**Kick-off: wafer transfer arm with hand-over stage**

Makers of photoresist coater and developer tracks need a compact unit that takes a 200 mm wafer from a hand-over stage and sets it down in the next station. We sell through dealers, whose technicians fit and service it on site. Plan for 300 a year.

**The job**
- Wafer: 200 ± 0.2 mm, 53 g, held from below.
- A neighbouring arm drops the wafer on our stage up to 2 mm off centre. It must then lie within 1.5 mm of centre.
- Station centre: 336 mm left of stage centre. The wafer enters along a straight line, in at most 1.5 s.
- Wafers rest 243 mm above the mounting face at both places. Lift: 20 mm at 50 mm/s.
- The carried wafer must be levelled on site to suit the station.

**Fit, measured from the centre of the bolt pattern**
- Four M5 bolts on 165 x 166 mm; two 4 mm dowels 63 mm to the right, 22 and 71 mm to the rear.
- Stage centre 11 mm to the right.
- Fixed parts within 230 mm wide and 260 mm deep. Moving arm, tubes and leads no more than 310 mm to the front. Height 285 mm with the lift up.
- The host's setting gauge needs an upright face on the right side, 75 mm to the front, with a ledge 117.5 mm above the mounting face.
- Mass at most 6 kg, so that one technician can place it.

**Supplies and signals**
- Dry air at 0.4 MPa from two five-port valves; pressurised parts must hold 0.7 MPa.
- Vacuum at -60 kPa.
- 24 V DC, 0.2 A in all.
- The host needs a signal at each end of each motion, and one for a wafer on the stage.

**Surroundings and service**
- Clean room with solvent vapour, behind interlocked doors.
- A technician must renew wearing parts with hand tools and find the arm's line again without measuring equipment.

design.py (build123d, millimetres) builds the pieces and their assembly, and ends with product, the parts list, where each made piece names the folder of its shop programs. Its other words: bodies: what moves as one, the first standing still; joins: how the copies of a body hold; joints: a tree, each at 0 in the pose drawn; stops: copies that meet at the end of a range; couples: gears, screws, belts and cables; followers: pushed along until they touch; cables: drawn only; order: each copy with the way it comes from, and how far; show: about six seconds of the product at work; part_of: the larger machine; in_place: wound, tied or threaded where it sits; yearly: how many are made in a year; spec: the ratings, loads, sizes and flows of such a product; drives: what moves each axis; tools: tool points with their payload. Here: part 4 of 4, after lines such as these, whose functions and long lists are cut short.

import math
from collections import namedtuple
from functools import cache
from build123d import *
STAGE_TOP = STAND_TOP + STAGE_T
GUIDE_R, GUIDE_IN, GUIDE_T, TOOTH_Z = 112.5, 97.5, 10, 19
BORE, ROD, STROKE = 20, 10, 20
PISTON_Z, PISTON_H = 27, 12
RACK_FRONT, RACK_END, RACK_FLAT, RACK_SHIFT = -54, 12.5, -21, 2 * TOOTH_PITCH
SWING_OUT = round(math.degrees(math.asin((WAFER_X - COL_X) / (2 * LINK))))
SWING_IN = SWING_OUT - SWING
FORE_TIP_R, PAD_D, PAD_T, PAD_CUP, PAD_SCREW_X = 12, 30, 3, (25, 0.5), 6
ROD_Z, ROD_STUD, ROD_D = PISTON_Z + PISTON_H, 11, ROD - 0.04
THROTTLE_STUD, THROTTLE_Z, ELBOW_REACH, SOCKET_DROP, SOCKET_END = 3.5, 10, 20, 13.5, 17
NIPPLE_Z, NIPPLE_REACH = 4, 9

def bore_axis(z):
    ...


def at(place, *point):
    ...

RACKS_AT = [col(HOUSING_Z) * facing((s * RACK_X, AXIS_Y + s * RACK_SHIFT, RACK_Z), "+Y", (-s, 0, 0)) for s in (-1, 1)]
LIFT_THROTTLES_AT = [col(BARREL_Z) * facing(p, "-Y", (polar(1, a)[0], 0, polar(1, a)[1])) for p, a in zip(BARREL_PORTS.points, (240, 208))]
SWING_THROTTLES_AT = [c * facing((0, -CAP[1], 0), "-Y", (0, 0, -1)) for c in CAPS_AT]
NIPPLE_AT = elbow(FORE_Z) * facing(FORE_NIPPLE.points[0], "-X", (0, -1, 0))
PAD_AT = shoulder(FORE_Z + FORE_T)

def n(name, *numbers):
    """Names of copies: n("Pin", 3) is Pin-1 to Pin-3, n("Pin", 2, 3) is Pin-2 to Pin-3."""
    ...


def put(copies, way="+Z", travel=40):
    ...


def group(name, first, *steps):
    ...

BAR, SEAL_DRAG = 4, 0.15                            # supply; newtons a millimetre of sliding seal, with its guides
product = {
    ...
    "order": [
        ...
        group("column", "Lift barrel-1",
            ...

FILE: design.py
              group("plug", "End plug-1", put("Bore seal-1")), put("@plug", "-Z"), put("Passage seal-1", "-Z"),
              group("foot", "Foot plate-1", put(n("Foot dowel", 3) + n("Jack screw", 4)), put(n("Jack nut", 4))), put("@foot", "-Z"), put(n("Foot screw", 7), "-Z"),
              group("top", "Head plate-1", put("Shaft bush-1")), put("@top"), put(n("Head plate screw", 4)),
              group("arm", "Upper arm-1",
                    put("Spindle bush-1"), put(["Elbow bearing inner-1", "Elbow bearing outer-1"], "-Z"), put("Elbow cap dowel-1"), put("Inner shim-1"), put("Elbow shaft-1"),
                    put("Idler slide-1"), put(n("Idler slide screw", 2))),
              put("@arm"), put(n("Arm screw", 4)),
              group("spindle", "Spindle-1", put("Fixed pulley-1")), put("@spindle", travel=160),
              # The clamp comes up through the foot's window: the spindle centres it and the dowel clocks it before its screws are tightened
              put("Spindle clamp-1", "-Z", 80), put(n("Spindle clamp screw", 2), "-Z", 85), put("Pinch screw-1", "-X"),
              put("Column plate-1", "-X"), put(n("Plate screw", 3), "-X"), put("Column plate-2", "+X"), put(n("Plate screw", 4, 6), "+X"),
              put("Timing belt-1"), put("Elbow cap-1"), put(n("Elbow cap screw", 2)),
              # The upper bearing is pressed in by both rings at once, while the shaft stands on an anvil
              put(["Elbow bearing inner-2", "Elbow bearing outer-2"]), put("Elbow washer-1", "-Z"), put("Elbow screw-1", "-Z"), put("Inner shim-2"),
              {"put": ["Idler race-1", "Idler roller-1"], "path": [[-1.2, 0, 0], [0, 0, 40]]}, put("Idler axle-1"),
              put("Arm lid-1"), put(n("Lid screw", 2)),
              group("forearm", "Forearm-1", put("Channel strip-1", "-Z"), put("Vacuum nipple-1", "-X"), put("Vacuum plug-1", "+X"), put("Pad seal-1"), put("Vacuum pad-1"), put(n("Pad screw", 2))),
              # The forearm is clamped while the setting pin stands in it, the upper arm and the head plate
              put("@forearm"), put("Clamp screw-1", "-X")),
        put(n("Jack seat", 4) + n("Column dowel", 2)), put("@column"), put(n("Pull washer", 4)), put(n("Pull screw", 4)),
        put(n("Port gasket", 4), "-Y"),
        *[put([f"Lift throttle {part}-{i}" for part in ("needle", "elbow", "collar")], "-Y") for i in (1, 2)],
        *[put([f"Swing throttle {part}-{i}" for part in ("needle", "socket")], "-Y") for i in (1, 2)],
        group("left hood", "Left hood-1", put(n("Clinch nut", 2), "+Y", 10)), put("@left hood", "-X"), put(n("Hood screw", 3), "-X"),
        group("right hood", "Right hood-1", put(n("Clinch nut", 3, 4), "+Y", 10)), put("@right hood", "+X"), put(n("Hood screw", 4, 6), "+X"),
        put("Front cover-1", "-Y"), put(n("Front cover screw", 2), "-Y"),
        put(n("Side plate dowel", 2)), put("Side plate-1"), put(n("Side plate screw", 3), "-Z"), put(n("Side plate dowel", 3, 4)),
        put(["Datum tab-1", "Earth washer-1"], "+X"), put([*n("Tab screw", 2), "Earth screw-1"], "+X"),
        put("Stage plate-1"), put([*n("Side plate screw", 4, 6), "Wafer guide-1", "Rear guide-1", "Wafer sensor-1"]), put(n("Sensor washer", 2)),
        put(n("Guide screw", 2) + n("Rear guide screw", 3) + n("Sensor screw", 2)), put("Stage lead bush-1", "-Z"),
        put("Front wall-1", "-Y"), put(n("Wall screw", 3) + n("Wall foot screw", 2), "-Y"), put("Rear wall-1", "+Y"), put("Grommet-1", "+Y"), put(n("Wall screw", 4, 6) + n("Wall foot screw", 3, 4), "+Y"),
        put(n("Flange screw", 4), "-Z"),
        put(["Inline throttle-1", "Inline needle-1", "Inline knob-1", *n("Release ring", 2)], "-Y"), put([*n("Switch plug", 2)]), put("Sensor plug-1", "+Y"),
        {"put": [*n("Cable tie", 6), "Lead tie-1"], "in_place": "tied"}],
    # The pad goes under the wafer on the stage, lifts it over the teeth, carries it into the host's station, sets it down and comes back.
    "show": [
        {"move": {"swing": SWING_OUT}, "seconds": 0.6}, {"move": {"lift": STROKE}, "seconds": 0.7}, {"move": {"swing": SWING_IN}, "seconds": 1.6},
        {"move": {"lift": 0}, "seconds": 0.7}, {"move": {"swing": SWING_OUT}, "seconds": 1.6}, {"move": {"swing": 0}, "seconds": 0.6}],
    "spec": {
        "grams": 4800,
        "size": [None, None, STAGE_TOP + TOOTH_Z], "volts": 24,
        "loads": [{"in": "Lift barrel-1", "bar": 7}, {"on": "Vacuum pad-1", "newtons": 0.52, "way": [0, 0, -1]}],
        "flows": [
            *[{"of": "air", "bar": BAR, "in": at(t, ELBOW_REACH - 2, 0, THROTTLE_Z), "out": at(bore_axis(z), 7.5, 0, 0), "bore": 1.5}
              for t, z in zip(LIFT_THROTTLES_AT, (PISTON_Z - 1, ROD_Z + 10))],
            *[{"of": "air", "bar": BAR, "in": at(t, SOCKET_DROP, 0, SOCKET_END - 2), "out": at(r, 0, 0, RACK_FRONT - 1), "bore": 1.5}
              for t, r in zip(SWING_THROTTLES_AT, RACKS_AT)],
            {"of": "air", "bar": -0.6, "in": at(PAD_AT, 0, 0, PAD_T - 1), "out": at(NIPPLE_AT, NIPPLE_REACH - 1, 0, NIPPLE_Z), "bore": 1.2}]},
}
